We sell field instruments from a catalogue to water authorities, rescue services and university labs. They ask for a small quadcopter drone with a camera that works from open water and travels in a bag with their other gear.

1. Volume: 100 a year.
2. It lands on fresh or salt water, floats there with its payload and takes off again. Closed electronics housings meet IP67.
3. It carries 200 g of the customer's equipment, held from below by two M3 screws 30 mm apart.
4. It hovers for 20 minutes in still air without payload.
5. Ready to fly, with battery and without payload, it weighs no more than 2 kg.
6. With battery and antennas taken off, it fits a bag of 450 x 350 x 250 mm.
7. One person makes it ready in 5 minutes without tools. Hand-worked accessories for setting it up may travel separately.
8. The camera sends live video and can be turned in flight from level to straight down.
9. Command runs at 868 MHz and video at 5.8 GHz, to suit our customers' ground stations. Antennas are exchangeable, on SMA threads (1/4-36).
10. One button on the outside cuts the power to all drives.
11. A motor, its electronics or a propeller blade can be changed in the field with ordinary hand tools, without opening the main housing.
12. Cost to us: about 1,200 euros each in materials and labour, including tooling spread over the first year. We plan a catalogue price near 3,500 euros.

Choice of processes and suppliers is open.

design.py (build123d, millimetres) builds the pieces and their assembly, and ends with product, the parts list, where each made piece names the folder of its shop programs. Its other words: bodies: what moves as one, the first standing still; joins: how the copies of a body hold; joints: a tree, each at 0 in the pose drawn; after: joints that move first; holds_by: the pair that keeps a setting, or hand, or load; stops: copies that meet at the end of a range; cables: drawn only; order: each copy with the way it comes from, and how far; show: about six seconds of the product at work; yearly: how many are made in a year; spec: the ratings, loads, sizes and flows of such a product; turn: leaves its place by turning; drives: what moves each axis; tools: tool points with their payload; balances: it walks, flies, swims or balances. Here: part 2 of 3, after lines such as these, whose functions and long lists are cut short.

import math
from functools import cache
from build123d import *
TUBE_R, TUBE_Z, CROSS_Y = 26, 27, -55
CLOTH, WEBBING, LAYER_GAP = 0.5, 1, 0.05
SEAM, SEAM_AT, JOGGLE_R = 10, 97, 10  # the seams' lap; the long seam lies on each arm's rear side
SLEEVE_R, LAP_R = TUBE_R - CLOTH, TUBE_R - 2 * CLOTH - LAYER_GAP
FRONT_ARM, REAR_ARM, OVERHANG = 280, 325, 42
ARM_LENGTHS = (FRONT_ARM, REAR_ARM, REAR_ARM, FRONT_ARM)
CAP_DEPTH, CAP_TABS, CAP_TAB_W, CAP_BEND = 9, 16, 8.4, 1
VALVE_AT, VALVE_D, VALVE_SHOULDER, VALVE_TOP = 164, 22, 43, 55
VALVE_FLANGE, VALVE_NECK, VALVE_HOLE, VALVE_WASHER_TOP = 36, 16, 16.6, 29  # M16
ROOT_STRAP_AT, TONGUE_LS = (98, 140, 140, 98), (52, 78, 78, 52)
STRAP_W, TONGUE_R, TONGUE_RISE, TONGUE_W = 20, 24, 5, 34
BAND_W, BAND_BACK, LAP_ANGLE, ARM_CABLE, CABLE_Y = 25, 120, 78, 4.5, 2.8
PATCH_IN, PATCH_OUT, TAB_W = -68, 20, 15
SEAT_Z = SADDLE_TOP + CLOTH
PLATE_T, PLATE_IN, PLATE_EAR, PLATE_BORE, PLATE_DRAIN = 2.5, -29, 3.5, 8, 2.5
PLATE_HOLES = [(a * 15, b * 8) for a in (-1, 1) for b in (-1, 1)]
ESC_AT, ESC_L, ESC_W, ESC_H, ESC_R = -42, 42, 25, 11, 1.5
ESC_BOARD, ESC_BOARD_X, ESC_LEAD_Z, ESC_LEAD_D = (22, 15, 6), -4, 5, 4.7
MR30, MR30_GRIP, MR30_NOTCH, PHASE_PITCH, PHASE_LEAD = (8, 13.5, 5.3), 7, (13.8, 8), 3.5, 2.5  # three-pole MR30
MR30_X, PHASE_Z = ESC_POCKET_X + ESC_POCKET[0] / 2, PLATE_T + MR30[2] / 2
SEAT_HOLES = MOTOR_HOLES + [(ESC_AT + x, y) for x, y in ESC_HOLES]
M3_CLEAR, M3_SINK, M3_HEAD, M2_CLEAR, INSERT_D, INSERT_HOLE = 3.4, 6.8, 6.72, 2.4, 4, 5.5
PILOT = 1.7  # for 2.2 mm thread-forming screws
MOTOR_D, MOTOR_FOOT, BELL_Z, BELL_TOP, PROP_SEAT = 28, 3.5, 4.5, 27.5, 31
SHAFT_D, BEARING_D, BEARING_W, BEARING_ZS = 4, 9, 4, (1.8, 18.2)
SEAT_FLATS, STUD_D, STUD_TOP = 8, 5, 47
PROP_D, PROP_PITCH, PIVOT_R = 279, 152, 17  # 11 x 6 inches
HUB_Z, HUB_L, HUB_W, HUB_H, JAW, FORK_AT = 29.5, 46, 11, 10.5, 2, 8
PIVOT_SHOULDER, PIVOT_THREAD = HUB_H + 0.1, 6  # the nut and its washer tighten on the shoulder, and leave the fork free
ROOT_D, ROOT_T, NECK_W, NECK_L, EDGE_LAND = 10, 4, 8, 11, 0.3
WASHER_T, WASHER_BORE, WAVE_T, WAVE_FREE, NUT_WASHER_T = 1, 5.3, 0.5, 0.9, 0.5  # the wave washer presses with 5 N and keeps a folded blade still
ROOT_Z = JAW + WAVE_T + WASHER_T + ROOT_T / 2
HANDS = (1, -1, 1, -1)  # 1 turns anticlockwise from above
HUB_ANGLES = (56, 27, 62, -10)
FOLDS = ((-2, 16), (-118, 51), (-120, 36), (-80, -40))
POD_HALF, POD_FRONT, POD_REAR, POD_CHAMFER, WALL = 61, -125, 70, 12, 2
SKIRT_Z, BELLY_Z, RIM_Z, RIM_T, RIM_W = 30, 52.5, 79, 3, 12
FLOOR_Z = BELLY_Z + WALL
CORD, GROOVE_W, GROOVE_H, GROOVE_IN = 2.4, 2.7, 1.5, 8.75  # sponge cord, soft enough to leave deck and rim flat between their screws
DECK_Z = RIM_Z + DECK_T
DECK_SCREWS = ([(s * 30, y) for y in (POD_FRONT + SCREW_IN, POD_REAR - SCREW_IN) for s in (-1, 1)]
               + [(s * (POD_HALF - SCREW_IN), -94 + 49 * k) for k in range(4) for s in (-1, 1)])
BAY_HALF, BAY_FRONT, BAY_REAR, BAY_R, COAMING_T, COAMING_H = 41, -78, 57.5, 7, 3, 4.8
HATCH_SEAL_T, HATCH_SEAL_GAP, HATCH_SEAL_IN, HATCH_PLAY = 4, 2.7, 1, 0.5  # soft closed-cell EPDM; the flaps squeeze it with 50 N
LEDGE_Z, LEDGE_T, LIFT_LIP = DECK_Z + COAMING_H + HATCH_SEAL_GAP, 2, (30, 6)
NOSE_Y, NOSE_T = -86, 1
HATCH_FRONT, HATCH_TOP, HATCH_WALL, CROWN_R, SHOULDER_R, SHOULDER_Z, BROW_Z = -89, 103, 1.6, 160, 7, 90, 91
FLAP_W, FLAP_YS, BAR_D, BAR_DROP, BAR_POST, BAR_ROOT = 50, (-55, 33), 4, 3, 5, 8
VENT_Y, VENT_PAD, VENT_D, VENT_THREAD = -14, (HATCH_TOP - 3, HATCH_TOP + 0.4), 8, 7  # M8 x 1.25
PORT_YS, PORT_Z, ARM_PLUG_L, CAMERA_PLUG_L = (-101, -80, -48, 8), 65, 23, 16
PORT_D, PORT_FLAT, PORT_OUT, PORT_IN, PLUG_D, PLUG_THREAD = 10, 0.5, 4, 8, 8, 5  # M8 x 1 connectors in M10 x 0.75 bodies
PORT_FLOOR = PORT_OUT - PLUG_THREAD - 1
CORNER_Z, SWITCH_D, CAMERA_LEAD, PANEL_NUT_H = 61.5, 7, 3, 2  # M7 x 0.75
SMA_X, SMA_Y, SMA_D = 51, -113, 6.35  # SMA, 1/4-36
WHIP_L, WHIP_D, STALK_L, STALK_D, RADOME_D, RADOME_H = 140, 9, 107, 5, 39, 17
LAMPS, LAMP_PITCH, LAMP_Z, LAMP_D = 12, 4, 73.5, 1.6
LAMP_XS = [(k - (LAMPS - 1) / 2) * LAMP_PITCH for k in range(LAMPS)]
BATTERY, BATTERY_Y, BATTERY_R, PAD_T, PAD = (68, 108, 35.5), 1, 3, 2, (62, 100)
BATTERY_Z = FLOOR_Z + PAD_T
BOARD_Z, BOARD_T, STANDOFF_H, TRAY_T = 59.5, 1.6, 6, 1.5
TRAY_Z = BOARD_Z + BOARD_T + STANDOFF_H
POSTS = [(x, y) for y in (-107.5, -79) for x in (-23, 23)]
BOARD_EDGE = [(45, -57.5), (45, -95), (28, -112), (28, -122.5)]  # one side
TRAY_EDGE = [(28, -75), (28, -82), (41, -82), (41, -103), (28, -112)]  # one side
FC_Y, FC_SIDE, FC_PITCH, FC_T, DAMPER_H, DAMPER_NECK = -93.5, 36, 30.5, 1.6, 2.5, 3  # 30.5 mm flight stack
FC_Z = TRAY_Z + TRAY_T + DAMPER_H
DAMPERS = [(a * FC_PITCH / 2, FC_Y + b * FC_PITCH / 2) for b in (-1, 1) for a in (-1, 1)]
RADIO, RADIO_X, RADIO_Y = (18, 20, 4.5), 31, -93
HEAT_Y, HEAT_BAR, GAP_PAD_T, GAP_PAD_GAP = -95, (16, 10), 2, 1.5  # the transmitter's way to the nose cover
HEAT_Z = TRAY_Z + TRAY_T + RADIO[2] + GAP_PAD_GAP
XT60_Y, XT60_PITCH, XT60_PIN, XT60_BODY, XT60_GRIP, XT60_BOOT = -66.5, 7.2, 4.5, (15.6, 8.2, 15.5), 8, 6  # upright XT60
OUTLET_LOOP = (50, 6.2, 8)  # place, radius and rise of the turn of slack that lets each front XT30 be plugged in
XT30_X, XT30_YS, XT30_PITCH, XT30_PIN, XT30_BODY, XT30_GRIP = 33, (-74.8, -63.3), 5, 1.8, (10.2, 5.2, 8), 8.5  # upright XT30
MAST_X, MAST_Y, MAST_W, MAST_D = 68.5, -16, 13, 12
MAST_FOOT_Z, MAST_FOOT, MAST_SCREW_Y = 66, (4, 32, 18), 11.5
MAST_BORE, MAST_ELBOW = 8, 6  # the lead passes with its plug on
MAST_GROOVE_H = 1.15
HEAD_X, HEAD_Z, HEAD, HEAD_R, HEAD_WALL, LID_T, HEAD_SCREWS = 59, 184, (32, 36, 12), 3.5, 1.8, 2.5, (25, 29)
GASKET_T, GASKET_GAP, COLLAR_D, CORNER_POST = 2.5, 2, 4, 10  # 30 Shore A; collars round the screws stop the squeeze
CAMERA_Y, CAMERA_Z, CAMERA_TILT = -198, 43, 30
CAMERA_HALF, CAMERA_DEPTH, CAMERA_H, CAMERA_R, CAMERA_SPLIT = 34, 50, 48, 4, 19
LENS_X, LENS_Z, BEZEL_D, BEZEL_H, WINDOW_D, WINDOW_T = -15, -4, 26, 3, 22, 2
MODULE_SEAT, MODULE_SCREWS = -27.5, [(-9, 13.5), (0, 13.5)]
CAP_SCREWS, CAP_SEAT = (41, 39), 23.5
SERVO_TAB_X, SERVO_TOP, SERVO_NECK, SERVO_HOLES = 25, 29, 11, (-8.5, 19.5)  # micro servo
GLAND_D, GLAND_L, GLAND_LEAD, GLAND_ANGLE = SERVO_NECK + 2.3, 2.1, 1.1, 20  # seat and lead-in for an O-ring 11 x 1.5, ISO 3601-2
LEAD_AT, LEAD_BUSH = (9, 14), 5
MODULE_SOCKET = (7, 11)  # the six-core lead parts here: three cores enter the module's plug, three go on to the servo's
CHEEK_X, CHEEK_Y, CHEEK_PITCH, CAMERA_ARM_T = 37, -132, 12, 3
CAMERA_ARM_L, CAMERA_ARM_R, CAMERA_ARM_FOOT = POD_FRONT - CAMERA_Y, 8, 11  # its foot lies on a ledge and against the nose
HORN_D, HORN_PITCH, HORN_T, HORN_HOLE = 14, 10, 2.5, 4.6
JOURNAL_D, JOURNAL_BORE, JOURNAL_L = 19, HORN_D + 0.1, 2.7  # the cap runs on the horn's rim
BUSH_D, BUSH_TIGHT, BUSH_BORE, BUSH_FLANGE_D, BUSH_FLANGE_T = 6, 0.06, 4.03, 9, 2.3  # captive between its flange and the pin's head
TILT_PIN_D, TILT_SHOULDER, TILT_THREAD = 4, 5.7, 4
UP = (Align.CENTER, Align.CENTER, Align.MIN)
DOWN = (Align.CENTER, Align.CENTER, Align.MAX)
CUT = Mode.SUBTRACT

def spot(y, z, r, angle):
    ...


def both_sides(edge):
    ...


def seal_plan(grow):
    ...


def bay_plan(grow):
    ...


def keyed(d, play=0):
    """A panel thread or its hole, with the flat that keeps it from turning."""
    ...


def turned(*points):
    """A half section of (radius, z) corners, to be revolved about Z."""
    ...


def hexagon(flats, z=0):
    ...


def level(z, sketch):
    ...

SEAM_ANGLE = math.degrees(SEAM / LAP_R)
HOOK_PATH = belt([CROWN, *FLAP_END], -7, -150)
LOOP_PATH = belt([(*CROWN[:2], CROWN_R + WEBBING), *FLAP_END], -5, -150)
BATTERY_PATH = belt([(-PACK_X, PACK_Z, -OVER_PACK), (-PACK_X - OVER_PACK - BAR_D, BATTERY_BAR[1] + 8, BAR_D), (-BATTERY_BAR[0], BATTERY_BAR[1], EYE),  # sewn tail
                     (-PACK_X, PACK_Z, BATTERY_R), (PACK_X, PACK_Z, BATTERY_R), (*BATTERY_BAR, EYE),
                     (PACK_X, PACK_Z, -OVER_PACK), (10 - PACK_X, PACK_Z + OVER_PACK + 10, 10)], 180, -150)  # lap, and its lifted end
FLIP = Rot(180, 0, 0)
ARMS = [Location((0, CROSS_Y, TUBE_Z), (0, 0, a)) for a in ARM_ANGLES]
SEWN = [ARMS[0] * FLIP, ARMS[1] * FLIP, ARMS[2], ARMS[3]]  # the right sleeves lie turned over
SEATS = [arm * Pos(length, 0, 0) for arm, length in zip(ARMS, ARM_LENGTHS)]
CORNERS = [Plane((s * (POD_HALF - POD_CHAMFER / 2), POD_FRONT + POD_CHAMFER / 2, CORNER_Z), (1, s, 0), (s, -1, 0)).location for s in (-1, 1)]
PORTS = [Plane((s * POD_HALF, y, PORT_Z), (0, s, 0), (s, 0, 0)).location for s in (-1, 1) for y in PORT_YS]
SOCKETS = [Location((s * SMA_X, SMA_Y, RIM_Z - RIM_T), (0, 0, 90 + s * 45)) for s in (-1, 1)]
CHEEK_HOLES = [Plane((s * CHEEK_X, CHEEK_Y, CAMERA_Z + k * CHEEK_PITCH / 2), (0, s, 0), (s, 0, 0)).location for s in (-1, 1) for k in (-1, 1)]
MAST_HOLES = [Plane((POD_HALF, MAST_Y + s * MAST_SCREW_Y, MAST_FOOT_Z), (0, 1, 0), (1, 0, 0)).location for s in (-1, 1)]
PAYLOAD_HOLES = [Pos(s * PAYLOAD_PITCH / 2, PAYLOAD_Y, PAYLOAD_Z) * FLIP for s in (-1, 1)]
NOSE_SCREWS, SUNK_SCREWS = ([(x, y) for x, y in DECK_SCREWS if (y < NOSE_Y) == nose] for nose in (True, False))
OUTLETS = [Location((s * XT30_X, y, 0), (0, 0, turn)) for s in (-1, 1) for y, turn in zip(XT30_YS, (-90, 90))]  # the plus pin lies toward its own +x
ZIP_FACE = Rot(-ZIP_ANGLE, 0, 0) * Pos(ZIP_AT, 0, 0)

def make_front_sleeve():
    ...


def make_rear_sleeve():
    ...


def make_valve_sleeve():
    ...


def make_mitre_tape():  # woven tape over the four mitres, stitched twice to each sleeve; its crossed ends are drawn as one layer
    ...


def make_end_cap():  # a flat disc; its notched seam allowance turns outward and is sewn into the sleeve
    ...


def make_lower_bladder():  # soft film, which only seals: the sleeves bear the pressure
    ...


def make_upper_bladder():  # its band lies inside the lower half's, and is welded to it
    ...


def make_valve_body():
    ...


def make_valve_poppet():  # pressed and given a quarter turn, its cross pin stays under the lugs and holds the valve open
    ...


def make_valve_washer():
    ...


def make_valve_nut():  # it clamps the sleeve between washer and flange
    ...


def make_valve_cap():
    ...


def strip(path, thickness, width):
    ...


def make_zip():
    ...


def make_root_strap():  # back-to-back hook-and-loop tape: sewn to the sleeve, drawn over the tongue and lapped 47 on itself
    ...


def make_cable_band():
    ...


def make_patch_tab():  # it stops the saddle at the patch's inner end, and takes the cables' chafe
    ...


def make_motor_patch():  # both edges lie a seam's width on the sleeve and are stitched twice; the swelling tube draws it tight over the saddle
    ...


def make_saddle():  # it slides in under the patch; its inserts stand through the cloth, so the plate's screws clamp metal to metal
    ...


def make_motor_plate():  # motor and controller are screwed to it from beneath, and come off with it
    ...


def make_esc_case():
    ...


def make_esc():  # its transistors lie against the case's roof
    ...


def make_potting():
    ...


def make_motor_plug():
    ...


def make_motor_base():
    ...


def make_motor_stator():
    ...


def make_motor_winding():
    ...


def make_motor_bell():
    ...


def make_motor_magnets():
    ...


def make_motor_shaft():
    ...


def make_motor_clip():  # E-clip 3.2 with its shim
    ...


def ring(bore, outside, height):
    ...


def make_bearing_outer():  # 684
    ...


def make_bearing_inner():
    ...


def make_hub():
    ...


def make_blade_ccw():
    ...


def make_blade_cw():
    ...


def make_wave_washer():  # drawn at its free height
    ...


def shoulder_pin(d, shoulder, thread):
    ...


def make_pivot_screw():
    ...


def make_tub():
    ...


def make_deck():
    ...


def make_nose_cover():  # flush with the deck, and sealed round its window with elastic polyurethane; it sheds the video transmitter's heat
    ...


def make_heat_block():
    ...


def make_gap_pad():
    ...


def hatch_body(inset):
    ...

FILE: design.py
def make_hatch():
    seat = COAMING_T + HATCH_PLAY
    with BuildPart() as part:
        add(hatch_body(HATCH_WALL))
        extrude(level(DECK_Z, bay_plan(seat + HATCH_WALL) - bay_plan(seat)), HATCH_TOP, mode=CUT)
        extrude(level(LEDGE_Z, bay_plan(seat) - bay_plan(-HATCH_SEAL_IN)), LEDGE_T, mode=CUT)  # the ledge that carries the seal
        room = part.part
        add(hatch_body(0), mode=Mode.REPLACE)
        add(room, mode=CUT)
        loft([level(DECK_Z, bay_plan(seat + 0.6)), level(DECK_Z + 1, bay_plan(seat))], mode=CUT)  # lead-in for the coaming
        with BuildSketch(Plane.XY.offset(BROW_Z)):  # lip for a finger
            with Locations((0, POD_REAR - HATCH_WALL / 2)):
                RectangleRounded(LIFT_LIP[0], 2 * LIFT_LIP[1], 3)
                Rectangle(LIFT_LIP[0], LIFT_LIP[1], align=(Align.CENTER, Align.MAX), mode=CUT)
        extrude(amount=-LEDGE_T)
        with Locations((0, VENT_Y, VENT_PAD[0])):
            Cylinder(7.5, VENT_PAD[1] - VENT_PAD[0], align=UP)
            Cylinder(VENT_D / 2 + 0.15, VENT_PAD[1] - VENT_PAD[0], align=UP, mode=CUT)
    return part.part


def make_deck_seal():
    with BuildPart() as part:
        path = seal_plan(0).wire()
        with BuildSketch(Plane(path @ 0, z_dir=path % 0)):
            Circle(CORD / 2)
        sweep(path=path)
    return part.part


def make_hatch_seal():
    with BuildPart() as part:
        extrude(bay_plan(COAMING_T + HATCH_PLAY) - bay_plan(-HATCH_SEAL_IN), HATCH_SEAL_T)
    return part.part


def make_hook_flap():  # its hooks grip the loop flap over the hatch, and are left plain
    return strip(HOOK_PATH, WEBBING, FLAP_W)


def make_loop_flap():
    return strip(LOOP_PATH, WEBBING, FLAP_W)


def make_light_guide():  # frosted clear resin; its slope turns the lamps' light forward
    with BuildPart() as part:
        with BuildSketch(Plane.YZ):
            Polygon((0, -11), (3, -11), (3, -1.5), (0.8, 1.5), (0, 1.5), align=None)
        extrude(amount=LAMP_XS[-1] + 2.5, both=True)
        with Locations(*((x, -WALL / 2, 0) for x in LAMP_XS)):
            Cylinder(LAMP_D / 2, WALL, rotation=(90, 0, 0))
    return part.part


def make_panel_socket():  # it goes in from inside, and seals on its flange; its nut is tightened from outside
    with BuildPart() as part:
        extrude(level(-WALL, keyed(PORT_D)), WALL + PORT_OUT)
        revolve(turned((0, -PORT_IN), (4.5, -PORT_IN), (4.5, -WALL - 2), (6.5, -WALL - 2), (6.5, -WALL), (0, -WALL)), Axis.Z)
        with Locations((0, 0, PORT_OUT)):
            Cylinder(PLUG_D / 2, PORT_OUT - PORT_FLOOR, align=DOWN, mode=CUT)
    return part.part


def panel_plug(length, cable):
    with BuildPart() as part:
        revolve(turned((0, -PLUG_THREAD), (PLUG_D / 2, -PLUG_THREAD), (PLUG_D / 2, 0), (5, 0), (5, 5), (4.6, 5.4), (4.6, length / 2),
                       (cable / 2 + 0.8, length), (0, length)), Axis.Z)
        with PolarLocations(5.2, 12):  # the coupling ring's knurl
            Cylinder(0.5, 5, align=UP, mode=CUT)
        for z in (length - 8, length - 5.5, length - 3):  # flexing grooves
            revolve(turned((cable / 2 + 0.6, z), (5, z), (5, z + 0.8), (cable / 2 + 0.6, z + 0.8)), Axis.Z, mode=CUT)
        Cylinder(cable / 2 + 0.05, 2 * length, mode=CUT)
    return part.part


def make_arm_plug():
    return panel_plug(ARM_PLUG_L, ARM_CABLE)


def make_camera_plug():
    return panel_plug(CAMERA_PLUG_L, CAMERA_LEAD)


def thin_nut(d, flats, height):
    with BuildPart() as part:
        extrude(hexagon(flats), height)
        Cylinder(d / 2, height, align=UP, mode=CUT)
    return part.part


def make_switch():  # fitted like the sockets
    with BuildPart() as part:
        extrude(level(-WALL, keyed(SWITCH_D)), WALL + PORT_OUT)
        revolve(turned((0, -13), (3.2, -13), (3.2, -WALL - 2), (5, -WALL - 2), (5, -WALL), (2.5, -WALL), (2.5, 5.5), (3, 5.5), (2.5, 7), (2, 7), (2, 14), (0, 14)), Axis.Z)
        with Locations((0, 0, -13)):
            with GridLocations(3, 0, 2, 1):
                Box(1.4, 0.5, 3, align=DOWN)
    return part.part


def make_switch_boot():
    with BuildPart() as part:
        Cylinder(4, 12, align=UP)
        fillet(part.edges().filter_by(GeomType.CIRCLE).sort_by(Axis.Z)[-1], 3)
        revolve(turned((0, 0), (2.5, 0), (2.5, 1.5), (3, 1.5), (3, 10), (0, 10)), Axis.Z, mode=CUT)  # its bead snaps behind the switch's collar
    return part.part


def make_vent():
    with BuildPart() as part:
        Cylinder(5.4, 11, align=UP)
        fillet(part.edges().filter_by(GeomType.CIRCLE).sort_by(Axis.Z)[-1], 3)
        extrude(hexagon(11), 3)
        Cylinder(VENT_D / 2, VENT_THREAD, align=DOWN)
        with Locations((0, 0, 4.5)):  # the membrane lies over the bore, behind four ports
            with PolarLocations(5, 4):
                Box(4, 2.5, 1, mode=CUT)
        with Locations((0, 0, 3)):
            Cylinder(2, 3 + VENT_THREAD, align=DOWN, mode=CUT)
    return part.part


def make_antenna_socket():
    with BuildPart() as part:
        extrude(keyed(SMA_D), 10)
        extrude(hexagon(8), -1.5)
        with Locations((0, 0, -1.5)):
            Box(5.5, 5.5, 5, align=DOWN)
        with Locations((3, 0, -4.2)):
            Cylinder(1.6, 5, rotation=(0, 90, 0))
    return part.part


def make_whip():
    with BuildPart() as part:
        revolve(turned((SMA_D / 2, 0), (5, 0), (5, 18), (4.2, 19), (4.2, 21), (5, 22), (5, 30), (WHIP_D / 2, 34), (WHIP_D / 2, WHIP_L - 1),
                       (WHIP_D / 2 - 1, WHIP_L), (0, WHIP_L), (0, 5), (SMA_D / 2, 5)), Axis.Z)
    return part.part


def make_video_antenna():
    with BuildPart() as part:
        with BuildSketch(Plane.XZ):
            with BuildLine():
                Polyline((RADOME_D / 2 - 1.5, STALK_L), (4, STALK_L), (STALK_D / 2, STALK_L - 8), (STALK_D / 2, 15), (5, 13), (5, 0), (SMA_D / 2, 0),
                         (SMA_D / 2, 5), (0, 5), (0, STALK_L + RADOME_H), (RADOME_D / 2 - 6.5, STALK_L + RADOME_H))
                Spline((RADOME_D / 2 - 6.5, STALK_L + RADOME_H), (RADOME_D / 2 - 4, STALK_L + RADOME_H - 1.8), (RADOME_D / 2 - 1.5, STALK_L + 9),
                       (RADOME_D / 2, STALK_L + 1.5))
                Line((RADOME_D / 2, STALK_L + 1.5), (RADOME_D / 2 - 1.5, STALK_L))
            make_face()
        revolve(axis=Axis.Z)
    return part.part


# Battery and boards

def make_battery():
    with BuildPart() as part:
        Box(*BATTERY, align=UP)
        fillet(part.edges().filter_by(Axis.Y), BATTERY_R)
    return part.part


def make_battery_pad():
    with BuildPart() as part:
        with BuildSketch():
            RectangleRounded(*PAD, 4)
        extrude(amount=PAD_T)
    return part.part


def make_battery_strap():  # hook-and-loop tape: sewn round one bar, pulled tight round the other and lapped 55 on itself
    return strip(BATTERY_PATH, WEBBING, STRAP_W)


def xt_section(body, grow):  # XT30 and XT60: the bevelled end is the minus pole, the square end the plus
    x, y = body[0] / 2 - 0.8, body[1] / 2 - 0.7
    with BuildSketch() as section:
        Polygon((x, y), (0.65 * y - x, y), (-x, 0.35 * y), (-x, -0.35 * y), (0.65 * y - x, -y), (x, -y), align=None)
        offset(amount=grow, kind=Kind.INTERSECTION)
    return section.sketch


def xt_socket(body, pitch, pin):
    with BuildPart() as part:
        Box(*body, align=UP)
        extrude(level(body[2], xt_section(body, 0)), -body[1], mode=CUT)
        with GridLocations(pitch, 0, 2, 1):
            Cylinder(pin / 2 - 0.15, BOARD_T + 2, align=DOWN)
    return part.part


def xt_plug(body, height):
    with BuildPart() as part:
        Box(*body[:2], height, align=UP)
        fillet(part.edges().group_by(Axis.Z)[-1].filter_by(Axis.X), 1)
        extrude(xt_section(body, 0.02), 0.5 - body[1])
    return part.part


def make_battery_socket():
    return xt_socket(XT60_BODY, XT60_PITCH, XT60_PIN)


def make_battery_plug():
    return xt_plug(XT60_BODY, XT60_GRIP + XT60_BOOT)


def make_outlet_socket():
    return xt_socket(XT30_BODY, XT30_PITCH, XT30_PIN)


def make_outlet_plug():
    return xt_plug(XT30_BODY, XT30_GRIP)


def make_power_board():
    with BuildPart() as part:
        with BuildSketch():
            Polygon(*both_sides(BOARD_EDGE[::-1]), align=None)
            with Locations(*POSTS):
                Circle(1.6, mode=CUT)
            with Locations((0, XT60_Y)):
                with GridLocations(XT60_PITCH, 0, 2, 1):
                    Circle(XT60_PIN / 2, mode=CUT)
            with Locations(*OUTLETS):
                with GridLocations(XT30_PITCH, 0, 2, 1):
                    Circle(XT30_PIN / 2, mode=CUT)
        extrude(amount=BOARD_T)
    return part.part


def make_tray():
    with BuildPart() as part:
        with BuildSketch() as plate:
            Polygon(*both_sides(TRAY_EDGE[::-1]), align=None)
            fillet(plate.vertices(), 2)
            with Locations(*POSTS):
                Circle(M3_CLEAR / 2, mode=CUT)
            with Locations(*DAMPERS):
                Circle(DAMPER_NECK / 2, mode=CUT)
        extrude(amount=TRAY_T)
    return part.part


def make_standoff():
    with BuildPart() as part:
        extrude(hexagon(5), STANDOFF_H)
        Cylinder(1.5, STANDOFF_H, align=DOWN)
        with Locations((0, 0, STANDOFF_H)):
            Cylinder(1.5, 4.5, align=DOWN, mode=CUT)
    return part.part


def make_damper():
    neck, top = DAMPER_NECK / 2, DAMPER_H + FC_T
    with BuildPart() as part:
        revolve(turned((0, -TRAY_T - 1.2), (neck - 0.3, -TRAY_T - 1.2), (neck + 0.5, -TRAY_T), (neck, -TRAY_T), (neck, 0), (2.3, 0), (2.7, DAMPER_H / 2),
                       (2.3, DAMPER_H), (neck, DAMPER_H), (neck, top), (neck + 0.5, top), (neck - 0.3, top + 1.2), (0, top + 1.2)), Axis.Z)
    return part.part


def make_flight_controller():
    with BuildPart() as part:
        with BuildSketch():
            RectangleRounded(FC_SIDE, FC_SIDE, 2.5)
            with GridLocations(FC_PITCH, FC_PITCH, 2, 2):
                Circle(DAMPER_NECK / 2, mode=CUT)
        extrude(amount=FC_T)
        with Locations((0, 0, FC_T)):
            Box(11, 11, 1.4, align=UP)
            with PolarLocations(FC_SIDE / 2 - 2.2, 4):  # keyed sockets
                Box(4.4, 22, 3.2, align=UP)
            with Locations((9, 6), (-9, -6)):
                Box(3, 3, 1, align=UP)
    return part.part


def radio(shield):
    with BuildPart() as part:
        Box(*RADIO[:2], 1.2, align=UP)
        Box(*shield, RADIO[2], align=UP)
        with Locations((0, 2 - RADIO[1] / 2, 0)):
            Box(8, 4, RADIO[2] - 0.4, align=UP)
    return part.part


def make_receiver():
    return radio((RADIO[0], 12))


def make_transmitter():
    return radio((RADIO[0], 14))


# Navigation mast

def head_room():
    with BuildSketch() as plan:
        RectangleRounded(HEAD[0] - 2 * HEAD_WALL, HEAD[1] - 2 * HEAD_WALL, HEAD_R - HEAD_WALL)
        with GridLocations(HEAD_SCREWS[0] + 3, HEAD_SCREWS[1] + 3, 2, 2):
            RectangleRounded(CORNER_POST, CORNER_POST, 3, mode=CUT)
    return plan.sketch


def head_plan(hole):
    with BuildSketch() as plan:
        RectangleRounded(*HEAD[:2], HEAD_R)
        if hole:
            with GridLocations(*HEAD_SCREWS, 2, 2):
                Circle(hole / 2, mode=CUT)
    return plan.sketch


def make_mast():
    foot = MAST_FOOT_Z - MAST_FOOT[2] / 2
    with BuildPart() as part:
        with BuildSketch(Plane.YZ.offset(POD_HALF)):
            with Locations((0, MAST_FOOT_Z)):
                RectangleRounded(*MAST_FOOT[1:], 5)
                with GridLocations(2 * MAST_SCREW_Y, 0, 2, 1):
                    Circle(M3_CLEAR / 2, mode=CUT)
        extrude(amount=MAST_FOOT[0])
        with BuildSketch(Plane.XY.offset(foot)):
            with Locations((MAST_X, 0)):
                RectangleRounded(MAST_W, MAST_D, 2)
        extrude(amount=HEAD_Z - foot)
        for z, grow in ((DECK_Z - 4, 0), (DECK_Z + 1, 1), (DECK_Z + 9, 1), (DECK_Z + 14, 0)):  # collar at the highest bending
            with BuildSketch(Plane.XY.offset(z)):
                with Locations((MAST_X + grow / 2, 0)):
                    RectangleRounded(MAST_W + 2.6 * grow, MAST_D + 4 * grow, 2 + grow)
        loft(ruled=True)
        with BuildSketch(Plane.XZ):  # gusset
            Polygon((MAST_X - MAST_W / 2 - 6, HEAD_Z), (MAST_X - MAST_W / 2 + 1, HEAD_Z - 12), (MAST_X, HEAD_Z), align=None)
        extrude(amount=MAST_D / 2 - 2.5, both=True)
        extrude(Pos(HEAD_X, 0, HEAD_Z) * head_plan(0), HEAD[2])
        extrude(Pos(HEAD_X, 0, HEAD_Z + HEAD_WALL) * head_room(), HEAD[2], mode=CUT)
        with Locations((HEAD_X, 0, HEAD_Z + HEAD[2])):
            with GridLocations(*HEAD_SCREWS, 2, 2):
                Cylinder(PILOT / 2, 8, align=DOWN, mode=CUT)
        with BuildLine(Plane.XZ):
            FilletPolyline((POD_HALF, MAST_FOOT_Z), (MAST_X, MAST_FOOT_Z), (MAST_X, HEAD_Z + HEAD_WALL), radius=MAST_ELBOW)
        with BuildSketch(Plane.YZ.offset(POD_HALF)):
            with Locations((0, MAST_FOOT_Z)):
                Circle(MAST_BORE / 2)
        sweep(mode=CUT)
        with BuildSketch(Plane.YZ.offset(POD_HALF)):  # groove for an O-ring 11 x 1.5
            with Locations((0, MAST_FOOT_Z)):
                Circle(7.3)
                Circle(5.2, mode=CUT)
        extrude(amount=MAST_GROOVE_H, mode=CUT)
    return part.part


def make_head_gasket():
    with BuildPart() as part:
        extrude(head_plan(COLLAR_D + 0.2) - head_room(), GASKET_T)
    return part.part


def make_head_lid():
    with BuildPart() as part:
        extrude(head_plan(M2_CLEAR), LID_T)
        chamfer(part.faces().sort_by(Axis.Z)[-1].outer_wire().edges(), 0.6)
        with GridLocations(*HEAD_SCREWS, 2, 2):
            Cylinder(COLLAR_D / 2, GASKET_GAP, align=DOWN)
            Cylinder(M2_CLEAR / 2, GASKET_GAP, align=DOWN, mode=CUT)
    return part.part


def make_navigator():
    with BuildPart() as part:
        Box(20, 20, 3.5, align=UP)
        Box(18, 18, 7.5, align=UP)
    return part.part


# Camera

def camera_section(inset, nose=0, bevel=0):
    with BuildSketch() as section:
        with Locations((nose / 2, 0)):
            RectangleRounded(CAMERA_DEPTH - nose - 2 * inset, CAMERA_H - 2 * (inset + bevel), CAMERA_R - inset)
    return section.sketch


def camera_room():
    with BuildSketch() as section:
        add(camera_section(WALL))
        with GridLocations(CAP_SCREWS[0] + 3, CAP_SCREWS[1] + 3, 2, 2):
            RectangleRounded(CORNER_POST, CORNER_POST, 3, mode=CUT)
    return section.sketch


def make_camera_shell():
    front = -CAMERA_DEPTH / 2
    with BuildPart() as part:
        extrude(Plane.YZ.offset(-CAMERA_HALF) * camera_section(0), CAMERA_HALF + CAMERA_SPLIT)
        fillet(part.edges().group_by(Axis.X)[0], 1.5)
        extrude(Plane.YZ.offset(WALL - CAMERA_HALF) * camera_room(), 2 * CAMERA_HALF, mode=CUT)
        with Locations(Plane((LENS_X, front, LENS_Z), z_dir=(0, -1, 0))):
            Cone(BEZEL_D / 2, BEZEL_D / 2 - 0.7, BEZEL_H, align=UP)
            with Locations((0, 0, BEZEL_H)):
                Cylinder(WINDOW_D / 2 + 0.15, WINDOW_T + 0.3, align=DOWN, mode=CUT)
                Cylinder(WINDOW_D / 2 - 2.5, BEZEL_H + WALL, align=DOWN, mode=CUT)
        with Locations(Plane.YZ.offset(MODULE_SEAT)):  # blind bosses for the module
            with Locations(*MODULE_SCREWS):
                Cylinder(3, CAMERA_HALF + MODULE_SEAT - 1, align=DOWN)
                Cylinder(PILOT / 2, 5.2, align=DOWN, mode=CUT)
        with Locations(Plane((BUSH_FLANGE_T + 0.2 - CHEEK_X, 0, 0), z_dir=(-1, 0, 0))):  # boss for the tilt pin
            Cylinder(4.5, 6.1, align=DOWN)
            Cylinder(INSERT_D / 2, 4.8, align=DOWN, mode=CUT)
        with Locations(Plane.YZ.offset(CAMERA_SPLIT)):
            with GridLocations(*CAP_SCREWS, 2, 2):
                Cylinder(PILOT / 2, 8, align=DOWN, mode=CUT)
    return part.part


def make_camera_gasket():
    with BuildPart() as part:
        with BuildSketch():
            add(camera_section(0))
            add(camera_room(), mode=CUT)
            with GridLocations(*CAP_SCREWS, 2, 2):
                Circle(COLLAR_D / 2 + 0.1, mode=CUT)
        extrude(amount=GASKET_T)
    return part.part


def gland_room():
    """The O-ring's seat round the servo's neck, behind a lead-in that is wider than the free ring and blends into the bore."""
    r, depth = GLAND_D / 2, GLAND_LEAD + GLAND_L
    with BuildPart() as part:
        with BuildSketch(Plane.XZ) as section:
            Polygon((0, 0), (r + GLAND_LEAD * math.tan(math.radians(GLAND_ANGLE)), 0), (r, GLAND_LEAD), (r, depth), (0, depth), align=None)
            fillet(section.vertices().group_by(Axis.Y)[1], 0.5)
        revolve(axis=Axis.Z)
    return part.part


def make_camera_cap():
    face, wall = CAMERA_SPLIT + GASKET_GAP, CAMERA_HALF - WALL
    with BuildPart() as part:
        loft([Plane.YZ.offset(x) * camera_section(0, nose, bevel) for x, nose, bevel in ((face, 0, 0), (30, 7.5, 0), (CAMERA_HALF, 11, 2.5))], ruled=True)
        with BuildPart(mode=CUT):
            loft([Plane.YZ.offset(x) * camera_section(WALL, nose, bevel) for x, nose, bevel in ((face, 0.7, 0), (29.4, 7.7, 0), (wall, 10, 1.5))], ruled=True)
            with Locations(Plane.YZ.offset(face)):  # corner posts
                with GridLocations(CAP_SCREWS[0] + 3, CAP_SCREWS[1] + 3, 2, 2):
                    Box(10.4, 10.4, CAMERA_HALF, align=UP, mode=CUT)
            with Locations(Plane.YZ.offset(SERVO_TOP)):  # seal boss
                Cylinder(8.5, 4, align=UP, mode=CUT)
            with Locations(Plane.YZ.offset(SERVO_TAB_X)):  # servo posts
                with Locations((SERVO_HOLES[0] - 0.7, 0), (SERVO_HOLES[1] + 0.7, 0)):
                    Box(6, 8, 8, align=UP, mode=CUT)
        with Locations(Plane.YZ.offset(CAMERA_HALF)):
            Cylinder(JOURNAL_D / 2, JOURNAL_L, align=UP)
            Cylinder(JOURNAL_BORE / 2, JOURNAL_L, align=UP, mode=CUT)
        with Locations(Plane.YZ.offset(SERVO_TOP)):
            Cylinder(SERVO_NECK / 2 + 0.15, 6, align=UP, mode=CUT)
            add(gland_room(), mode=CUT)
            with Locations(LEAD_AT):
                Cylinder(LEAD_BUSH / 2, 6, align=UP, mode=CUT)
        with Locations(Plane.YZ.offset(SERVO_TAB_X)):
            with Locations(*((y, 0) for y in SERVO_HOLES)):
                Cylinder(PILOT / 2, 5.5, align=UP, mode=CUT)
        with Locations(Plane.YZ.offset(CAMERA_SPLIT)):
            with GridLocations(*CAP_SCREWS, 2, 2):
                Cylinder(COLLAR_D / 2, GASKET_GAP, align=UP)
        with Locations(Plane.YZ.offset(CAP_SEAT)):
            with GridLocations(*CAP_SCREWS, 2, 2):
                Cylinder(2.4, CAMERA_HALF, align=UP, mode=CUT)
                Cylinder(M2_CLEAR / 2, CAP_SEAT - CAMERA_SPLIT, align=DOWN, mode=CUT)
    return part.part


def make_window():
    with BuildPart() as part:
        Cylinder(WINDOW_D / 2, WINDOW_T, align=UP)
    return part.part


def make_camera_module():
    with BuildPart() as part:
        with Locations((LENS_X, -1, LENS_Z)):
            Box(25, 22, 26)
        with Locations(Plane((LENS_X, WALL + 0.4 - CAMERA_DEPTH / 2, LENS_Z), z_dir=(0, 1, 0))):  # M12 x 0.5 lens
            Cylinder(7, 12, align=UP)
            Cone(6, 3, 2, align=UP, mode=CUT)
        with BuildSketch(Plane.YZ.offset(MODULE_SEAT)):  # mounting flange
            with Locations((-4.5, 12.5)):
                Rectangle(15, 8)
            with Locations(*MODULE_SCREWS):
                Circle(M2_CLEAR / 2, mode=CUT)
        extrude(amount=2)
        with Locations((LENS_X + 9, *MODULE_SOCKET)):  # keyed socket
            Box(7, 6, 4)
    return part.part


def make_servo_case():
    middle = sum(SERVO_HOLES) / 2
    with BuildPart() as part:
        with Locations(Plane.YZ.offset(SERVO_TOP)):
            with Locations((middle, 0)):
                Box(23, 12, 22, align=DOWN)
            Cylinder(SERVO_NECK / 2, CAMERA_HALF - SERVO_TOP, align=UP)
            chamfer(part.edges().filter_by(GeomType.CIRCLE).sort_by(Axis.X)[-1], 0.5)
            Cylinder(2.45, CAMERA_HALF - SERVO_TOP, align=UP, mode=CUT)
        with BuildSketch(Plane.YZ.offset(SERVO_TAB_X)):
            with Locations((middle, 0)):
                Rectangle(32.4, 12)
            with Locations(*((y, 0) for y in SERVO_HOLES)):
                Circle(M2_CLEAR / 2, mode=CUT)
        extrude(amount=-2)
    return part.part


def spline_section(z):
    with BuildSketch(Plane.XY.offset(z)) as section:
        RegularPolygon(2.35, 12)
    return section.sketch

def make_servo_shaft():
    with BuildPart() as part:
        Cylinder(2.4, CAMERA_HALF - SERVO_TOP, align=UP)
        extrude(spline_section(CAMERA_HALF - SERVO_TOP), CHEEK_X - 1 - CAMERA_HALF)
        with Locations((0, 0, CHEEK_X - 1 - SERVO_TOP)):
            Cylinder(1, 5, align=DOWN, mode=CUT)
    return part.part


def make_servo_horn():
    with BuildPart() as part:
        with BuildSketch():
            Circle(HORN_D / 2)
            Circle(1.1, mode=CUT)
            with GridLocations(HORN_PITCH, 0, 2, 1):
                Circle(1, mode=CUT)
        extrude(amount=HORN_T)
        extrude(spline_section(0), HORN_T - 1, mode=CUT)
    return part.part


def make_lead_bush():  # sealant bonds it to the cap, and the lead into it
    with BuildPart() as part:
        revolve(turned((CAMERA_LEAD / 2 + 0.05, -3), (LEAD_BUSH / 2, -3), (LEAD_BUSH / 2, 0), (3.4, 0), (3.4, 1), (2, 2), (CAMERA_LEAD / 2 + 0.05, 2)), Axis.Z)
    return part.part


def camera_arm(holes):
    foot = 2 * (POD_FRONT - CHEEK_Y)
    edge = [(0, CAMERA_ARM_R), (CAMERA_ARM_L - 2 * foot, CAMERA_ARM_R), (CAMERA_ARM_L - foot, CAMERA_ARM_FOOT), (CAMERA_ARM_L, CAMERA_ARM_FOOT)]
    with BuildPart() as part:
        with BuildSketch() as plate:
            Polygon(*[(x, -z) for x, z in edge], *edge[::-1], align=None)
            fillet(plate.vertices().filter_by_position(Axis.X, 1, CAMERA_ARM_L), 2)
            Circle(CAMERA_ARM_R)
            with Locations((CHEEK_Y - CAMERA_Y, 0)):
                with GridLocations(0, CHEEK_PITCH, 1, 2):
                    Circle(M3_CLEAR / 2, mode=CUT)
            for x, d in holes:
                with Locations((x, 0)):
                    Circle(d / 2, mode=CUT)
        extrude(amount=CAMERA_ARM_T)
    return part.part


def make_drive_arm():
    return camera_arm([(0, HORN_HOLE), (-HORN_PITCH / 2, M2_CLEAR), (HORN_PITCH / 2, M2_CLEAR)])


def make_idler_arm():
    return camera_arm([(0, BUSH_D)])


def make_tilt_bush():
    r = (BUSH_D + BUSH_TIGHT) / 2
    with BuildPart() as part:
        revolve(turned((BUSH_BORE / 2, -BUSH_FLANGE_T), (BUSH_FLANGE_D / 2, -BUSH_FLANGE_T), (BUSH_FLANGE_D / 2, 0), (r, 0), (r, CAMERA_ARM_T - 0.3),
                       (r - 0.3, CAMERA_ARM_T), (BUSH_BORE / 2, CAMERA_ARM_T)), Axis.Z)
    return part.part


def make_tilt_pin():
    return shoulder_pin(TILT_PIN_D, TILT_SHOULDER, TILT_THREAD)


# Standard parts

def countersunk_screw(length):  # ISO 10642 M3
    with BuildPart() as part:
        revolve(turned((0, 0), (M3_HEAD / 2, 0), (1.5, -1.86), (1.5, 0.3 - length), (1.2, -length), (0, -length)), Axis.Z)
        extrude(hexagon(2), -1.3, mode=CUT)
    return part.part


def button_screw(length):  # ISO 7380 M3
    with BuildPart() as part:
        revolve(turned((0, 1.65), (1.2, 1.65), (2.1, 1.2), (2.85, 0.3), (2.85, 0), (1.5, 0), (1.5, 0.3 - length), (1.2, -length), (0, -length)), Axis.Z)
        extrude(hexagon(2, 1.65), -1.1, mode=CUT)
    return part.part


def pan_screw(d, length, head, high, point):
    with BuildPart() as part:
        revolve(turned((0, high), (0.3 * head, high), (head / 2, high / 2), (head / 2, 0), (d / 2, 0), (d / 2, point - length),
                       (max(d / 2 - point, 0.2), -length), (0, -length)), Axis.Z)
        with Locations((0, 0, high)):
            Box(2, 0.5, 1, align=DOWN, mode=CUT)
            Box(0.5, 2, 1, align=DOWN, mode=CUT)
    return part.part


def make_lock_nut():  # ISO 10511 M3
    with BuildPart() as part:
        extrude(hexagon(5.5), 2.4)
        revolve(turned((0, 2.4), (2.6, 2.4), (2.6, 3.5), (2.2, 4), (0, 4)), Axis.Z)
        Cylinder(1.5, 4, align=UP, mode=CUT)
    return part.part


def make_dome_nut():  # DIN 986 M5
    with BuildPart() as part:
        Cylinder(3.8, 10.8, align=UP)
        fillet(part.edges().filter_by(GeomType.CIRCLE).sort_by(Axis.Z)[-1], 3.6)
        extrude(hexagon(8), 4.4)
        Cylinder(STUD_D / 2, 8, align=UP, mode=CUT)
    return part.part


def make_insert():
    with BuildPart() as part:
        Cylinder(INSERT_D / 2, 4, align=DOWN)
        Cylinder(1.5, 4, align=DOWN, mode=CUT)
    return part.part


def make_o_ring():  # 11 x 1.5
    with BuildPart() as part:
        Torus(6.25, 0.75)
    return part.part


# Places

PLATES = [seat * Pos(0, 0, SEAT_Z) for seat in SEATS]
MOTORS = [plate * Pos(0, 0, PLATE_T) for plate in PLATES]
ROTORS = [Location(motor.position, (0, 0, angle)) for motor, angle in zip(MOTORS, HUB_ANGLES)]
PIVOTS = [rotor * Rot(0, 0, turn) * Pos(PIVOT_R, 0, HUB_Z) for rotor in ROTORS for turn in (0, 180)]
BLADES = [pivot * Location((0, 0, ROOT_Z), (0, 0, FOLDS[k // 2][k % 2])) for k, pivot in enumerate(PIVOTS)]
ESCS = [plate * Pos(ESC_AT, 0, 0) for plate in PLATES]
CAP_SHIFT = spot(0, 0, (LAP_R - SLEEVE_R) / 2, SEAM_AT + SEAM_ANGLE / 2)  # away from the sleeve's lap
CAPS = [place * Location((length + OVERHANG - CAP_DEPTH, *CAP_SHIFT), (0, 90, 0)) for place, length in zip(SEWN, ARM_LENGTHS)]
PLUS_PORTS, MINUS_PORTS = ([PORTS[k] for k in numbers] for numbers in ((0, 3, 4, 7), (1, 2, 5, 6)))
VALVE = ARMS[1] * Pos(VALVE_AT, 0, 0)
TILT = Pos(0, CAMERA_Y, CAMERA_Z)
CAMERA = TILT * Rot(CAMERA_TILT, 0, 0)
SIDE = Plane.YZ.location  # z toward +x
OTHER_SIDE = Plane((0, 0, 0), (0, 1, 0), (-1, 0, 0)).location
FORWARD = Plane.XZ.location
ACROSS = Rot(0, 0, -90)
HEAD_TOP = Pos(HEAD_X, MAST_Y, HEAD_Z + HEAD[2])
BOARD_TOP, TRAY_TOP = BOARD_Z + BOARD_T, TRAY_Z + TRAY_T
XT60 = Pos(0, XT60_Y, BOARD_TOP)
XT30S = [Pos(0, 0, BOARD_TOP) * outlet for outlet in OUTLETS]
SMA_NUT_H = 2

if __name__ == "__main__":
    front_sleeve, end_cap, saddle, patch, tab = make_front_sleeve(), make_end_cap(), make_saddle(), make_motor_patch(), make_patch_tab()
    band, root_strap, esc_case, esc, potting = make_cable_band(), make_root_strap(), make_esc_case(), make_esc(), make_potting()
    base, stator, winding, bell, magnets = make_motor_base(), make_motor_stator(), make_motor_winding(), make_motor_bell(), make_motor_magnets()
    shaft, clip, outer, inner = make_motor_shaft(), make_motor_clip(), make_bearing_outer(), make_bearing_inner()
    hub, blade_ccw, blade_cw, pivot_screw = make_hub(), make_blade_ccw(), make_blade_cw(), make_pivot_screw()
    washer, lock_nut, dome_nut, insert, o_ring = ring(WASHER_BORE, 10, WASHER_T), make_lock_nut(), make_dome_nut(), make_insert(), make_o_ring()
    seat_screw, deck_screw, bracket_screw, tray_screw = countersunk_screw(6), countersunk_screw(8), button_screw(8), button_screw(5)
    small_screw, short_tapper, long_tapper = pan_screw(2, 5, 4, 1.6, 0.25), pan_screw(2.2, 6.5, 4.2, 1.8, 1.7), pan_screw(2.2, 9.5, 4.2, 1.8, 1.7)
    plate, plate_screw, motor_plug, wave_washer, nut_washer = make_motor_plate(), button_screw(6), make_motor_plug(), make_wave_washer(), ring(3.2, 7, NUT_WASHER_T)
    panel_socket, panel_nut, arm_plug = make_panel_socket(), thin_nut(PORT_D, 12, PANEL_NUT_H), make_arm_plug()
    outlet_socket, outlet_plug = make_outlet_socket(), make_outlet_plug()
    socket, socket_nut, standoff, damper = make_antenna_socket(), thin_nut(SMA_D, 8, SMA_NUT_H), make_standoff(), make_damper()
    hook_flap, loop_flap = make_hook_flap(), make_loop_flap()
    corners = lambda pitch: GridLocations(*pitch, 2, 2).locations
    assembly = Compound(children=[
        make_tub(),  # Tub-1
        Pos(0, CROSS_Y, TUBE_Z) * Rot(0, 180, 0) * make_lower_bladder(),  # Lower bladder-1
        Pos(0, CROSS_Y, TUBE_Z) * make_upper_bladder(),  # Upper bladder-1
        SEWN[0] * front_sleeve,  # Front sleeve-1
        SEWN[3] * front_sleeve,  # Front sleeve-2
        SEWN[1] * make_valve_sleeve(),  # Valve sleeve-1
        SEWN[2] * make_rear_sleeve(),  # Rear sleeve-1
        Pos(0, CROSS_Y, TUBE_Z) * make_mitre_tape(),  # Mitre tape-1
        ARMS[2] * ZIP_FACE * make_zip(),  # Zip-1
        *[place * end_cap for place in CAPS],  # End cap
        VALVE * make_valve_body(),  # Valve body-1
        VALVE * make_valve_poppet(),  # Valve poppet-1
        VALVE * make_valve_washer(),  # Valve washer-1
        VALVE * Pos(0, 0, VALVE_WASHER_TOP) * make_valve_nut(),  # Valve nut-1
        VALVE * Pos(0, 0, VALVE_SHOULDER) * make_valve_cap(),  # Valve cap-1
        *[arm * Pos(at, 0, 0) * root_strap for arm, at in zip(ARMS, ROOT_STRAP_AT)],  # Root strap
        *[seat * Pos(-BAND_BACK, 0, 0) * band for seat in SEATS],  # Cable band
        *[seat * Pos(PATCH_IN - TAB_W / 2, 0, 0) * tab for seat in SEATS],  # Patch tab
        *[seat * patch for seat in SEATS],  # Motor patch
        *[seat * saddle for seat in SEATS],  # Saddle
        *[place * plate for place in PLATES],  # Motor plate
        *[place * Pos(x, y, (M3_SINK - M3_HEAD) / 2) * FLIP * seat_screw for place in PLATES for x, y in SEAT_HOLES],  # Seat screw
        *[place * Pos(x, y, PLATE_T) * plate_screw for place in PLATES for x, y in PLATE_HOLES],  # Plate screw
        *[place * Pos(MR30_X, 0, PHASE_Z) * motor_plug for place in ESCS],  # Motor plug
        *[place * esc_case for place in ESCS],  # Controller case
        *[place * esc for place in ESCS],  # Speed controller
        *[place * potting for place in ESCS],  # Potting
        *[place * base for place in MOTORS],  # Motor base
        *[place * stator for place in MOTORS],  # Motor stator
        *[place * winding for place in MOTORS],  # Motor winding
        *[place * Pos(0, 0, z) * outer for place in MOTORS for z in BEARING_ZS],  # Motor bearing outer ring
        *[place * Pos(0, 0, z) * inner for place in ROTORS for z in BEARING_ZS],  # Motor bearing inner ring
        *[place * bell for place in ROTORS],  # Motor bell
        *[place * magnets for place in ROTORS],  # Motor magnets
        *[place * shaft for place in ROTORS],  # Motor shaft
        *[place * clip for place in ROTORS],  # Motor clip
        *[place * Pos(0, 0, HUB_Z) * hub for place in ROTORS],  # Hub
        *[place * Pos(0, 0, HUB_Z + HUB_H) * dome_nut for place in ROTORS],  # Propeller nut
        *[place * blade_ccw for k, place in enumerate(BLADES) if HANDS[k // 2] > 0],  # Blade CCW
        *[place * blade_cw for k, place in enumerate(BLADES) if HANDS[k // 2] < 0],  # Blade CW
        *[place * Pos(0, 0, JAW) * wave_washer for place in PIVOTS],  # Wave washer
        *[place * Pos(0, 0, z) * washer for place in PIVOTS for z in (JAW + WAVE_T, ROOT_Z + ROOT_T / 2)],  # Blade washer
        *[place * Pos(0, 0, HUB_H) * pivot_screw for place in PIVOTS],  # Pivot screw
        *[place * Pos(0, 0, HUB_H - PIVOT_SHOULDER) * FLIP * nut_washer for place in PIVOTS],  # Pivot washer
        *[place * Pos(0, 0, HUB_H - PIVOT_SHOULDER - NUT_WASHER_T) * FLIP * lock_nut for place in PIVOTS],  # Pivot nut
        *[Pos(x, y, RIM_Z) * insert for x, y in DECK_SCREWS],  # Insert
        *[Pos(x, y, BOARD_Z) * insert for x, y in POSTS],  # Insert
        *[place * insert for place in CHEEK_HOLES + MAST_HOLES],  # Insert
        *[place * panel_socket for place in PLUS_PORTS],  # Plus socket
        *[place * panel_socket for place in MINUS_PORTS],  # Minus socket
        CORNERS[1] * panel_socket,  # Camera socket-1
        *[place * panel_nut for place in PORTS + CORNERS[1:]],  # Panel nut
        *[place * Pos(0, 0, PORT_OUT) * arm_plug for place in PLUS_PORTS],  # Plus plug
        *[place * Pos(0, 0, PORT_OUT) * arm_plug for place in MINUS_PORTS],  # Minus plug
        CORNERS[1] * Pos(0, 0, PORT_OUT) * make_camera_plug(),  # Camera plug-1
        CORNERS[0] * make_switch(),  # Switch-1
        CORNERS[0] * Pos(0, 0, PORT_OUT) * make_switch_boot(),  # Switch boot-1
        CORNERS[0] * thin_nut(SWITCH_D, 9, PANEL_NUT_H),  # Switch nut-1
        *[place * socket for place in SOCKETS],  # Antenna socket
        *[place * Pos(0, 0, RIM_T) * socket_nut for place in SOCKETS],  # Socket nut
        SOCKETS[0] * Pos(0, 0, RIM_T + SMA_NUT_H) * make_whip(),  # Whip antenna-1
        SOCKETS[1] * Pos(0, 0, RIM_T + SMA_NUT_H) * make_video_antenna(),  # Video antenna-1
        Pos(0, POD_FRONT + WALL, LAMP_Z) * make_light_guide(),  # Light guide-1
        Pos(0, 0, BOARD_Z) * make_power_board(),  # Power board-1
        XT60 * make_battery_socket(),  # Battery socket-1
        XT60 * Pos(0, 0, XT60_BODY[2]) * make_battery_plug(),  # Battery plug-1
        *[place * outlet_socket for place in XT30S],  # Outlet socket
        *[place * Pos(0, 0, XT30_BODY[2]) * outlet_plug for place in XT30S],  # Outlet plug
        *[Pos(x, y, BOARD_TOP) * standoff for x, y in POSTS],  # Standoff
        Pos(0, 0, TRAY_Z) * make_tray(),  # Tray-1
        *[Pos(x, y, TRAY_TOP) * tray_screw for x, y in POSTS],  # Tray screw
        *[Pos(x, y, TRAY_TOP) * damper for x, y in DAMPERS],  # Damper
        Pos(0, FC_Y, FC_Z) * make_flight_controller(),  # Flight controller-1
        Pos(-RADIO_X, RADIO_Y, TRAY_TOP) * make_receiver(),  # Receiver-1
        Pos(RADIO_X, RADIO_Y, TRAY_TOP) * make_transmitter(),  # Video transmitter-1
        Pos(RADIO_X, HEAT_Y, HEAT_Z - GAP_PAD_GAP) * make_gap_pad(),  # Gap pad-1
        Pos(RADIO_X, HEAT_Y, HEAT_Z) * make_heat_block(),  # Heat block-1
        Pos(0, BATTERY_Y, FLOOR_Z) * make_battery_pad(),  # Battery pad-1
        Pos(0, BATTERY_Y, BATTERY_Z) * make_battery(),  # Battery-1
        Pos(0, BATTERY_Y, 0) * ACROSS * make_battery_strap(),  # Battery strap-1
        Pos(0, 0, RIM_Z - GROOVE_H / 2) * make_deck_seal(),  # Deck seal-1
        make_deck(),  # Deck-1
        Pos(0, 0, DECK_Z - NOSE_T) * make_nose_cover(),  # Nose cover-1
        *[Pos(x, y, DECK_Z) * deck_screw for x, y in SUNK_SCREWS],  # Deck screw
        *[Pos(x, y, DECK_Z) * bracket_screw for x, y in NOSE_SCREWS],  # Nose screw
        Pos(0, 0, LEDGE_Z - HATCH_SEAL_T) * make_hatch_seal(),  # Hatch seal-1
        make_hatch(),  # Hatch-1
        Pos(0, VENT_Y, VENT_PAD[1]) * make_vent(),  # Vent-1
        Pos(0, VENT_Y, VENT_PAD[0]) * FLIP * thin_nut(VENT_D, 11, 3),  # Gland nut-1
        *[Location((0, y, 0), (0, 0, 90)) * hook_flap for y in FLAP_YS],  # Hook flap
        *[Pos(0, y, 0) * ACROSS * loop_flap for y in FLAP_YS],  # Loop flap
        Pos(0, MAST_Y, 0) * make_mast(),  # Mast-1
        Pos(POD_HALF + MAST_GROOVE_H / 2, MAST_Y, MAST_FOOT_Z) * SIDE * o_ring,  # O-ring-1
        Pos(HEAD_X + 1, MAST_Y, HEAD_Z + HEAD_WALL) * make_navigator(),  # Satellite receiver-1
        HEAD_TOP * Pos(0, 0, (GASKET_GAP - GASKET_T) / 2) * make_head_gasket(),  # Head gasket-1
        HEAD_TOP * Pos(0, 0, GASKET_GAP) * make_head_lid(),  # Head lid-1
        *[HEAD_TOP * place * Pos(0, 0, GASKET_GAP + LID_T) * long_tapper for place in corners(HEAD_SCREWS)],  # Cover screw
        *[place * Pos(0, 0, CAMERA_ARM_T) * bracket_screw for place in CHEEK_HOLES],  # Bracket screw
        *[place * Pos(0, 0, MAST_FOOT[0]) * bracket_screw for place in MAST_HOLES],  # Bracket screw
        TILT * Pos(CHEEK_X, 0, 0) * SIDE * make_drive_arm(),  # Drive arm-1
        TILT * Pos(-CHEEK_X - CAMERA_ARM_T, 0, 0) * SIDE * make_idler_arm(),  # Idler arm-1
        TILT * Pos(-CHEEK_X, 0, 0) * OTHER_SIDE * make_tilt_bush(),  # Tilt bush-1
        TILT * Pos(SERVO_TOP, 0, 0) * SIDE * make_servo_shaft(),  # Servo shaft-1
        TILT * Pos(CHEEK_X - HORN_T, 0, 0) * SIDE * make_servo_horn(),  # Servo horn-1
        TILT * Pos(CHEEK_X, 0, 0) * SIDE * small_screw,  # Small screw-1
        *[TILT * Pos(CHEEK_X + CAMERA_ARM_T, s * HORN_PITCH / 2, 0) * SIDE * small_screw for s in (-1, 1)],  # Small screw
        CAMERA * make_camera_shell(),  # Camera shell-1
        CAMERA * Pos(CAMERA_SPLIT + (GASKET_GAP - GASKET_T) / 2, 0, 0) * SIDE * make_camera_gasket(),  # Camera gasket-1
        CAMERA * make_camera_cap(),  # Camera cap-1
        *[CAMERA * Pos(CAP_SEAT, 0, 0) * SIDE * place * long_tapper for place in corners(CAP_SCREWS)],  # Cover screw
        CAMERA * Pos(LENS_X, WINDOW_T + 0.3 - BEZEL_H - CAMERA_DEPTH / 2, LENS_Z) * FORWARD * make_window(),  # Window-1
        CAMERA * make_camera_module(),  # Camera module-1
        *[CAMERA * Pos(MODULE_SEAT + 2, y, z) * SIDE * short_tapper for y, z in MODULE_SCREWS],  # Mounting screw
        CAMERA * make_servo_case(),  # Servo case-1
        *[CAMERA * Pos(SERVO_TAB_X - 2, y, 0) * OTHER_SIDE * short_tapper for y in SERVO_HOLES],  # Mounting screw
        CAMERA * Pos(SERVO_TOP + GLAND_LEAD + GLAND_L / 2, 0, 0) * SIDE * o_ring,  # O-ring-2
        CAMERA * Pos(CAMERA_HALF, *LEAD_AT) * SIDE * make_lead_bush(),  # Lead bush-1
        CAMERA * Pos(BUSH_FLANGE_T + 0.2 - CHEEK_X, 0, 0) * OTHER_SIDE * insert,  # Insert-23
        CAMERA * Pos(BUSH_FLANGE_T + 0.2 - CHEEK_X - TILT_SHOULDER, 0, 0) * OTHER_SIDE * make_tilt_pin(),  # Tilt pin-1
        *[place * insert for place in PAYLOAD_HOLES],  # Insert
        *[place * Pos(x, y, 0) * insert for place in PLATES for x, y in PLATE_HOLES],  # Insert
    ])


# Wiring

def at(place, *point):
    return tuple((place * Pos(*point)).position)


def way(place, *direction):
    return tuple(Vector(at(place, *direction)) - place.position)


def run(points, start, end):
    """Points and directions along a smooth lead."""
    points = [Vector(p) for p in points]
    legs = [(b - a).normalized() for a, b in zip(points, points[1:])]
    ways = [Vector(start), *(a + b for a, b in zip(legs, legs[1:])), Vector(end)]
    return [["frame", [round(v, 2) for v in p], [round(v, 3) for v in w.normalized()]] for p, w in zip(points, ways)]


def s_bend(a, b, heading):
    """Two equal arcs between parallel ends."""
    a, b, heading = Vector(a), Vector(b), Vector(heading)
    chord, middle = (b - a).normalized(), (a + b) / 2
    across = chord * 2 * chord.dot(heading) - heading
    return run([a, middle], heading, across) + run([middle, b], across, heading)[1:]


def lead(d, colour, *runs):
    return {"d": d, "finish": f"{colour} plastic", "through": [p for part in runs for p in part]}


def mark(place, point, direction, body="frame"):
    return [[body, [round(v, 2) for v in at(place, *point)], [round(v, 3) for v in way(place, *direction)]]]


WORLD = Location()
SLACK = [  # for each plug: its arm, its side under the band, and the loop that lets the arm fold
    (0, 1, [(-113, -98, 55), (-135, -79, 59), (-131, -75, 78), (-101, -108, 86), (-96, -131, 65)]),
    (0, -1, [(-127, -51, 63), (-143, -57, 69), (-151, -77, 66), (-122, -100, 50), (-113, -117, 53)]),
    (1, 1, [(-104, -39, 69), (-113, -10, 75), (-123, 23, 74), (-124, 62, 68), (-117, 86, 57)]),
    (1, -1, [(-103, 14, 66), (-113, 23, 67), (-124, 42, 65), (-126, 61, 54), (-113, 88, 55.2)]),
    (3, -1, [(116, -94, 57), (114, -73, 55), (98, -71, 66), (92, -102, 70), (91, -128, 57)]),
    (3, 1, [(113, -85, 64), (119, -95, 74), (106, -109, 85), (95, -120, 77), (99, -129, 60)]),
    (2, -1, [(107, -37, 73), (104, -7, 81), (97, 26, 88), (83, 61, 81), (96, 77, 59)]),
    (2, 1, [(104, 8, 75), (102, 16, 96), (85, 35, 96), (86, 55, 72), (97, 76, 68)])]
PORT_END = POD_HALF - PORT_IN
FC_TOP = FC_Z + FC_T + 1.6
RADIO_Z = TRAY_TOP + 2.2
PLUG_Z = BOARD_TOP + 2.2
PLUGS = {"controller": (-8, -107), "video": (9, -107), "switch": (-31, -99), "camera": (31, -100)}  # keyed sockets on the power board


def arm_cable(port, arm, side, loop):
    seat, y, low = SEATS[arm], side * CABLE_Y, TUBE_R + ARM_CABLE / 2
    return lead(ARM_CABLE, "white", mark(port, (0, 0, PORT_FLOOR), (0, 0, 1)),
                run([at(port, 0, 0, PORT_OUT + ARM_PLUG_L), *loop, at(seat, -BAND_BACK - BAND_W / 2, y, low)], way(port, 0, 0, 1), way(seat, 1, 0, 0)),
                mark(seat, (BAND_W / 2 - BAND_BACK, y, low), (1, 0, 0)),
                mark(seat, (PATCH_IN - TAB_W, y, SEAT_Z + ESC_LEAD_Z), (1, 0, 0.15)),
                *(mark(ESCS[arm], (x, y, ESC_LEAD_Z), (1, 0, 0)) for x in (-ESC_L / 2 - 1, ESC_BOARD_X - ESC_BOARD[0] / 2)))


def phase_lead(plate, y):
    return lead(PHASE_LEAD, "black", *(mark(plate, (x, y, PHASE_Z), (1, 0, 0)) for x in (ESC_AT + MR30_X + MR30_GRIP, -MOTOR_D / 2 - 1.5)))


def slack_turn(s, tail, pin):
    """From a socket's tail through one rising turn to its plug."""
    (x, r, rise), (_, y, z), inward = OUTLET_LOOP, tail, (-s, 0, 0)
    climb = rise / (2 * math.pi * r)
    points = mark(WORLD, tail, inward) + mark(WORLD, (s * x, y, z), inward)
    for angle in (90, 180, 270):
        sin, cos = spot(0, 0, 1, angle)
        points += mark(WORLD, (s * (x - r * sin), y + r * (1 - cos), z + rise * angle / 360), Vector(-s * cos, sin, climb).normalized())
    return points + s_bend((s * x, y, z + rise), pin, inward)


def side_leads(s):
    """The leads of one side's four sockets, to the boards."""
    inward, top, leads = (-s, 0, 0), BOARD_TOP + XT30_BODY[2] + XT30_GRIP - 2, []
    pins = [(s * (XT30_X + XT30_BODY[1] / 2), y + k * XT30_PITCH / 2, top) for y in XT30_YS for k in (-1, 1)]
    tails = [(s * PORT_END, y, PORT_Z) for y in PORT_YS]
    leads += [lead(2, "red", s_bend(tails[0], pins[0], inward)), lead(2, "black", slack_turn(s, tails[1], pins[1])),
              lead(2, "black", s_bend(tails[2], pins[2], inward))]
    leads.append(lead(2, "red", run([tails[3], (s * 44, -1, PORT_Z + 6)], inward, (0, -1, 0.4)), run([(s * 44, -52, top), pins[3]], (0, -1, 0), inward)))
    edge = s * FC_SIDE / 2
    leads.append(lead(1.2, "white", run([(s * PORT_END, PORT_YS[0], PORT_Z + 2.5), (s * 39, -102.5, FC_TOP), (edge, -103, FC_TOP)], inward, inward)))
    leads.append(lead(1.2, "white", run([(s * PORT_END, PORT_YS[3], PORT_Z + 2.5), (s * 47, 0, 71), (s * 47, -20, 73.5), (s * 47, -62, 75),
                                         (s * 46, -78, 77), (s * 38, -86, 77), (edge, -87, FC_TOP)], inward, inward)))
    socket = SOCKETS[s > 0]
    leads.append(lead(1.2, "grey", run([at(socket, 5.5, 0, -4.2), (s * 42, -105.5, 71.5), (s * 35, -101.6, RADIO_Z + 0.5)], way(socket, 1, 0, 0), (-s, 0.1, -0.2))))
    leads.append(lead(0.8, "yellow", run([(s * (RADIO_X - RADIO[0] / 2), -91, RADIO_Z + 1.4), (edge, -91, FC_TOP - 0.6)], (-s, 0, 0.4), (-s, 0, 0.4))))
    return leads
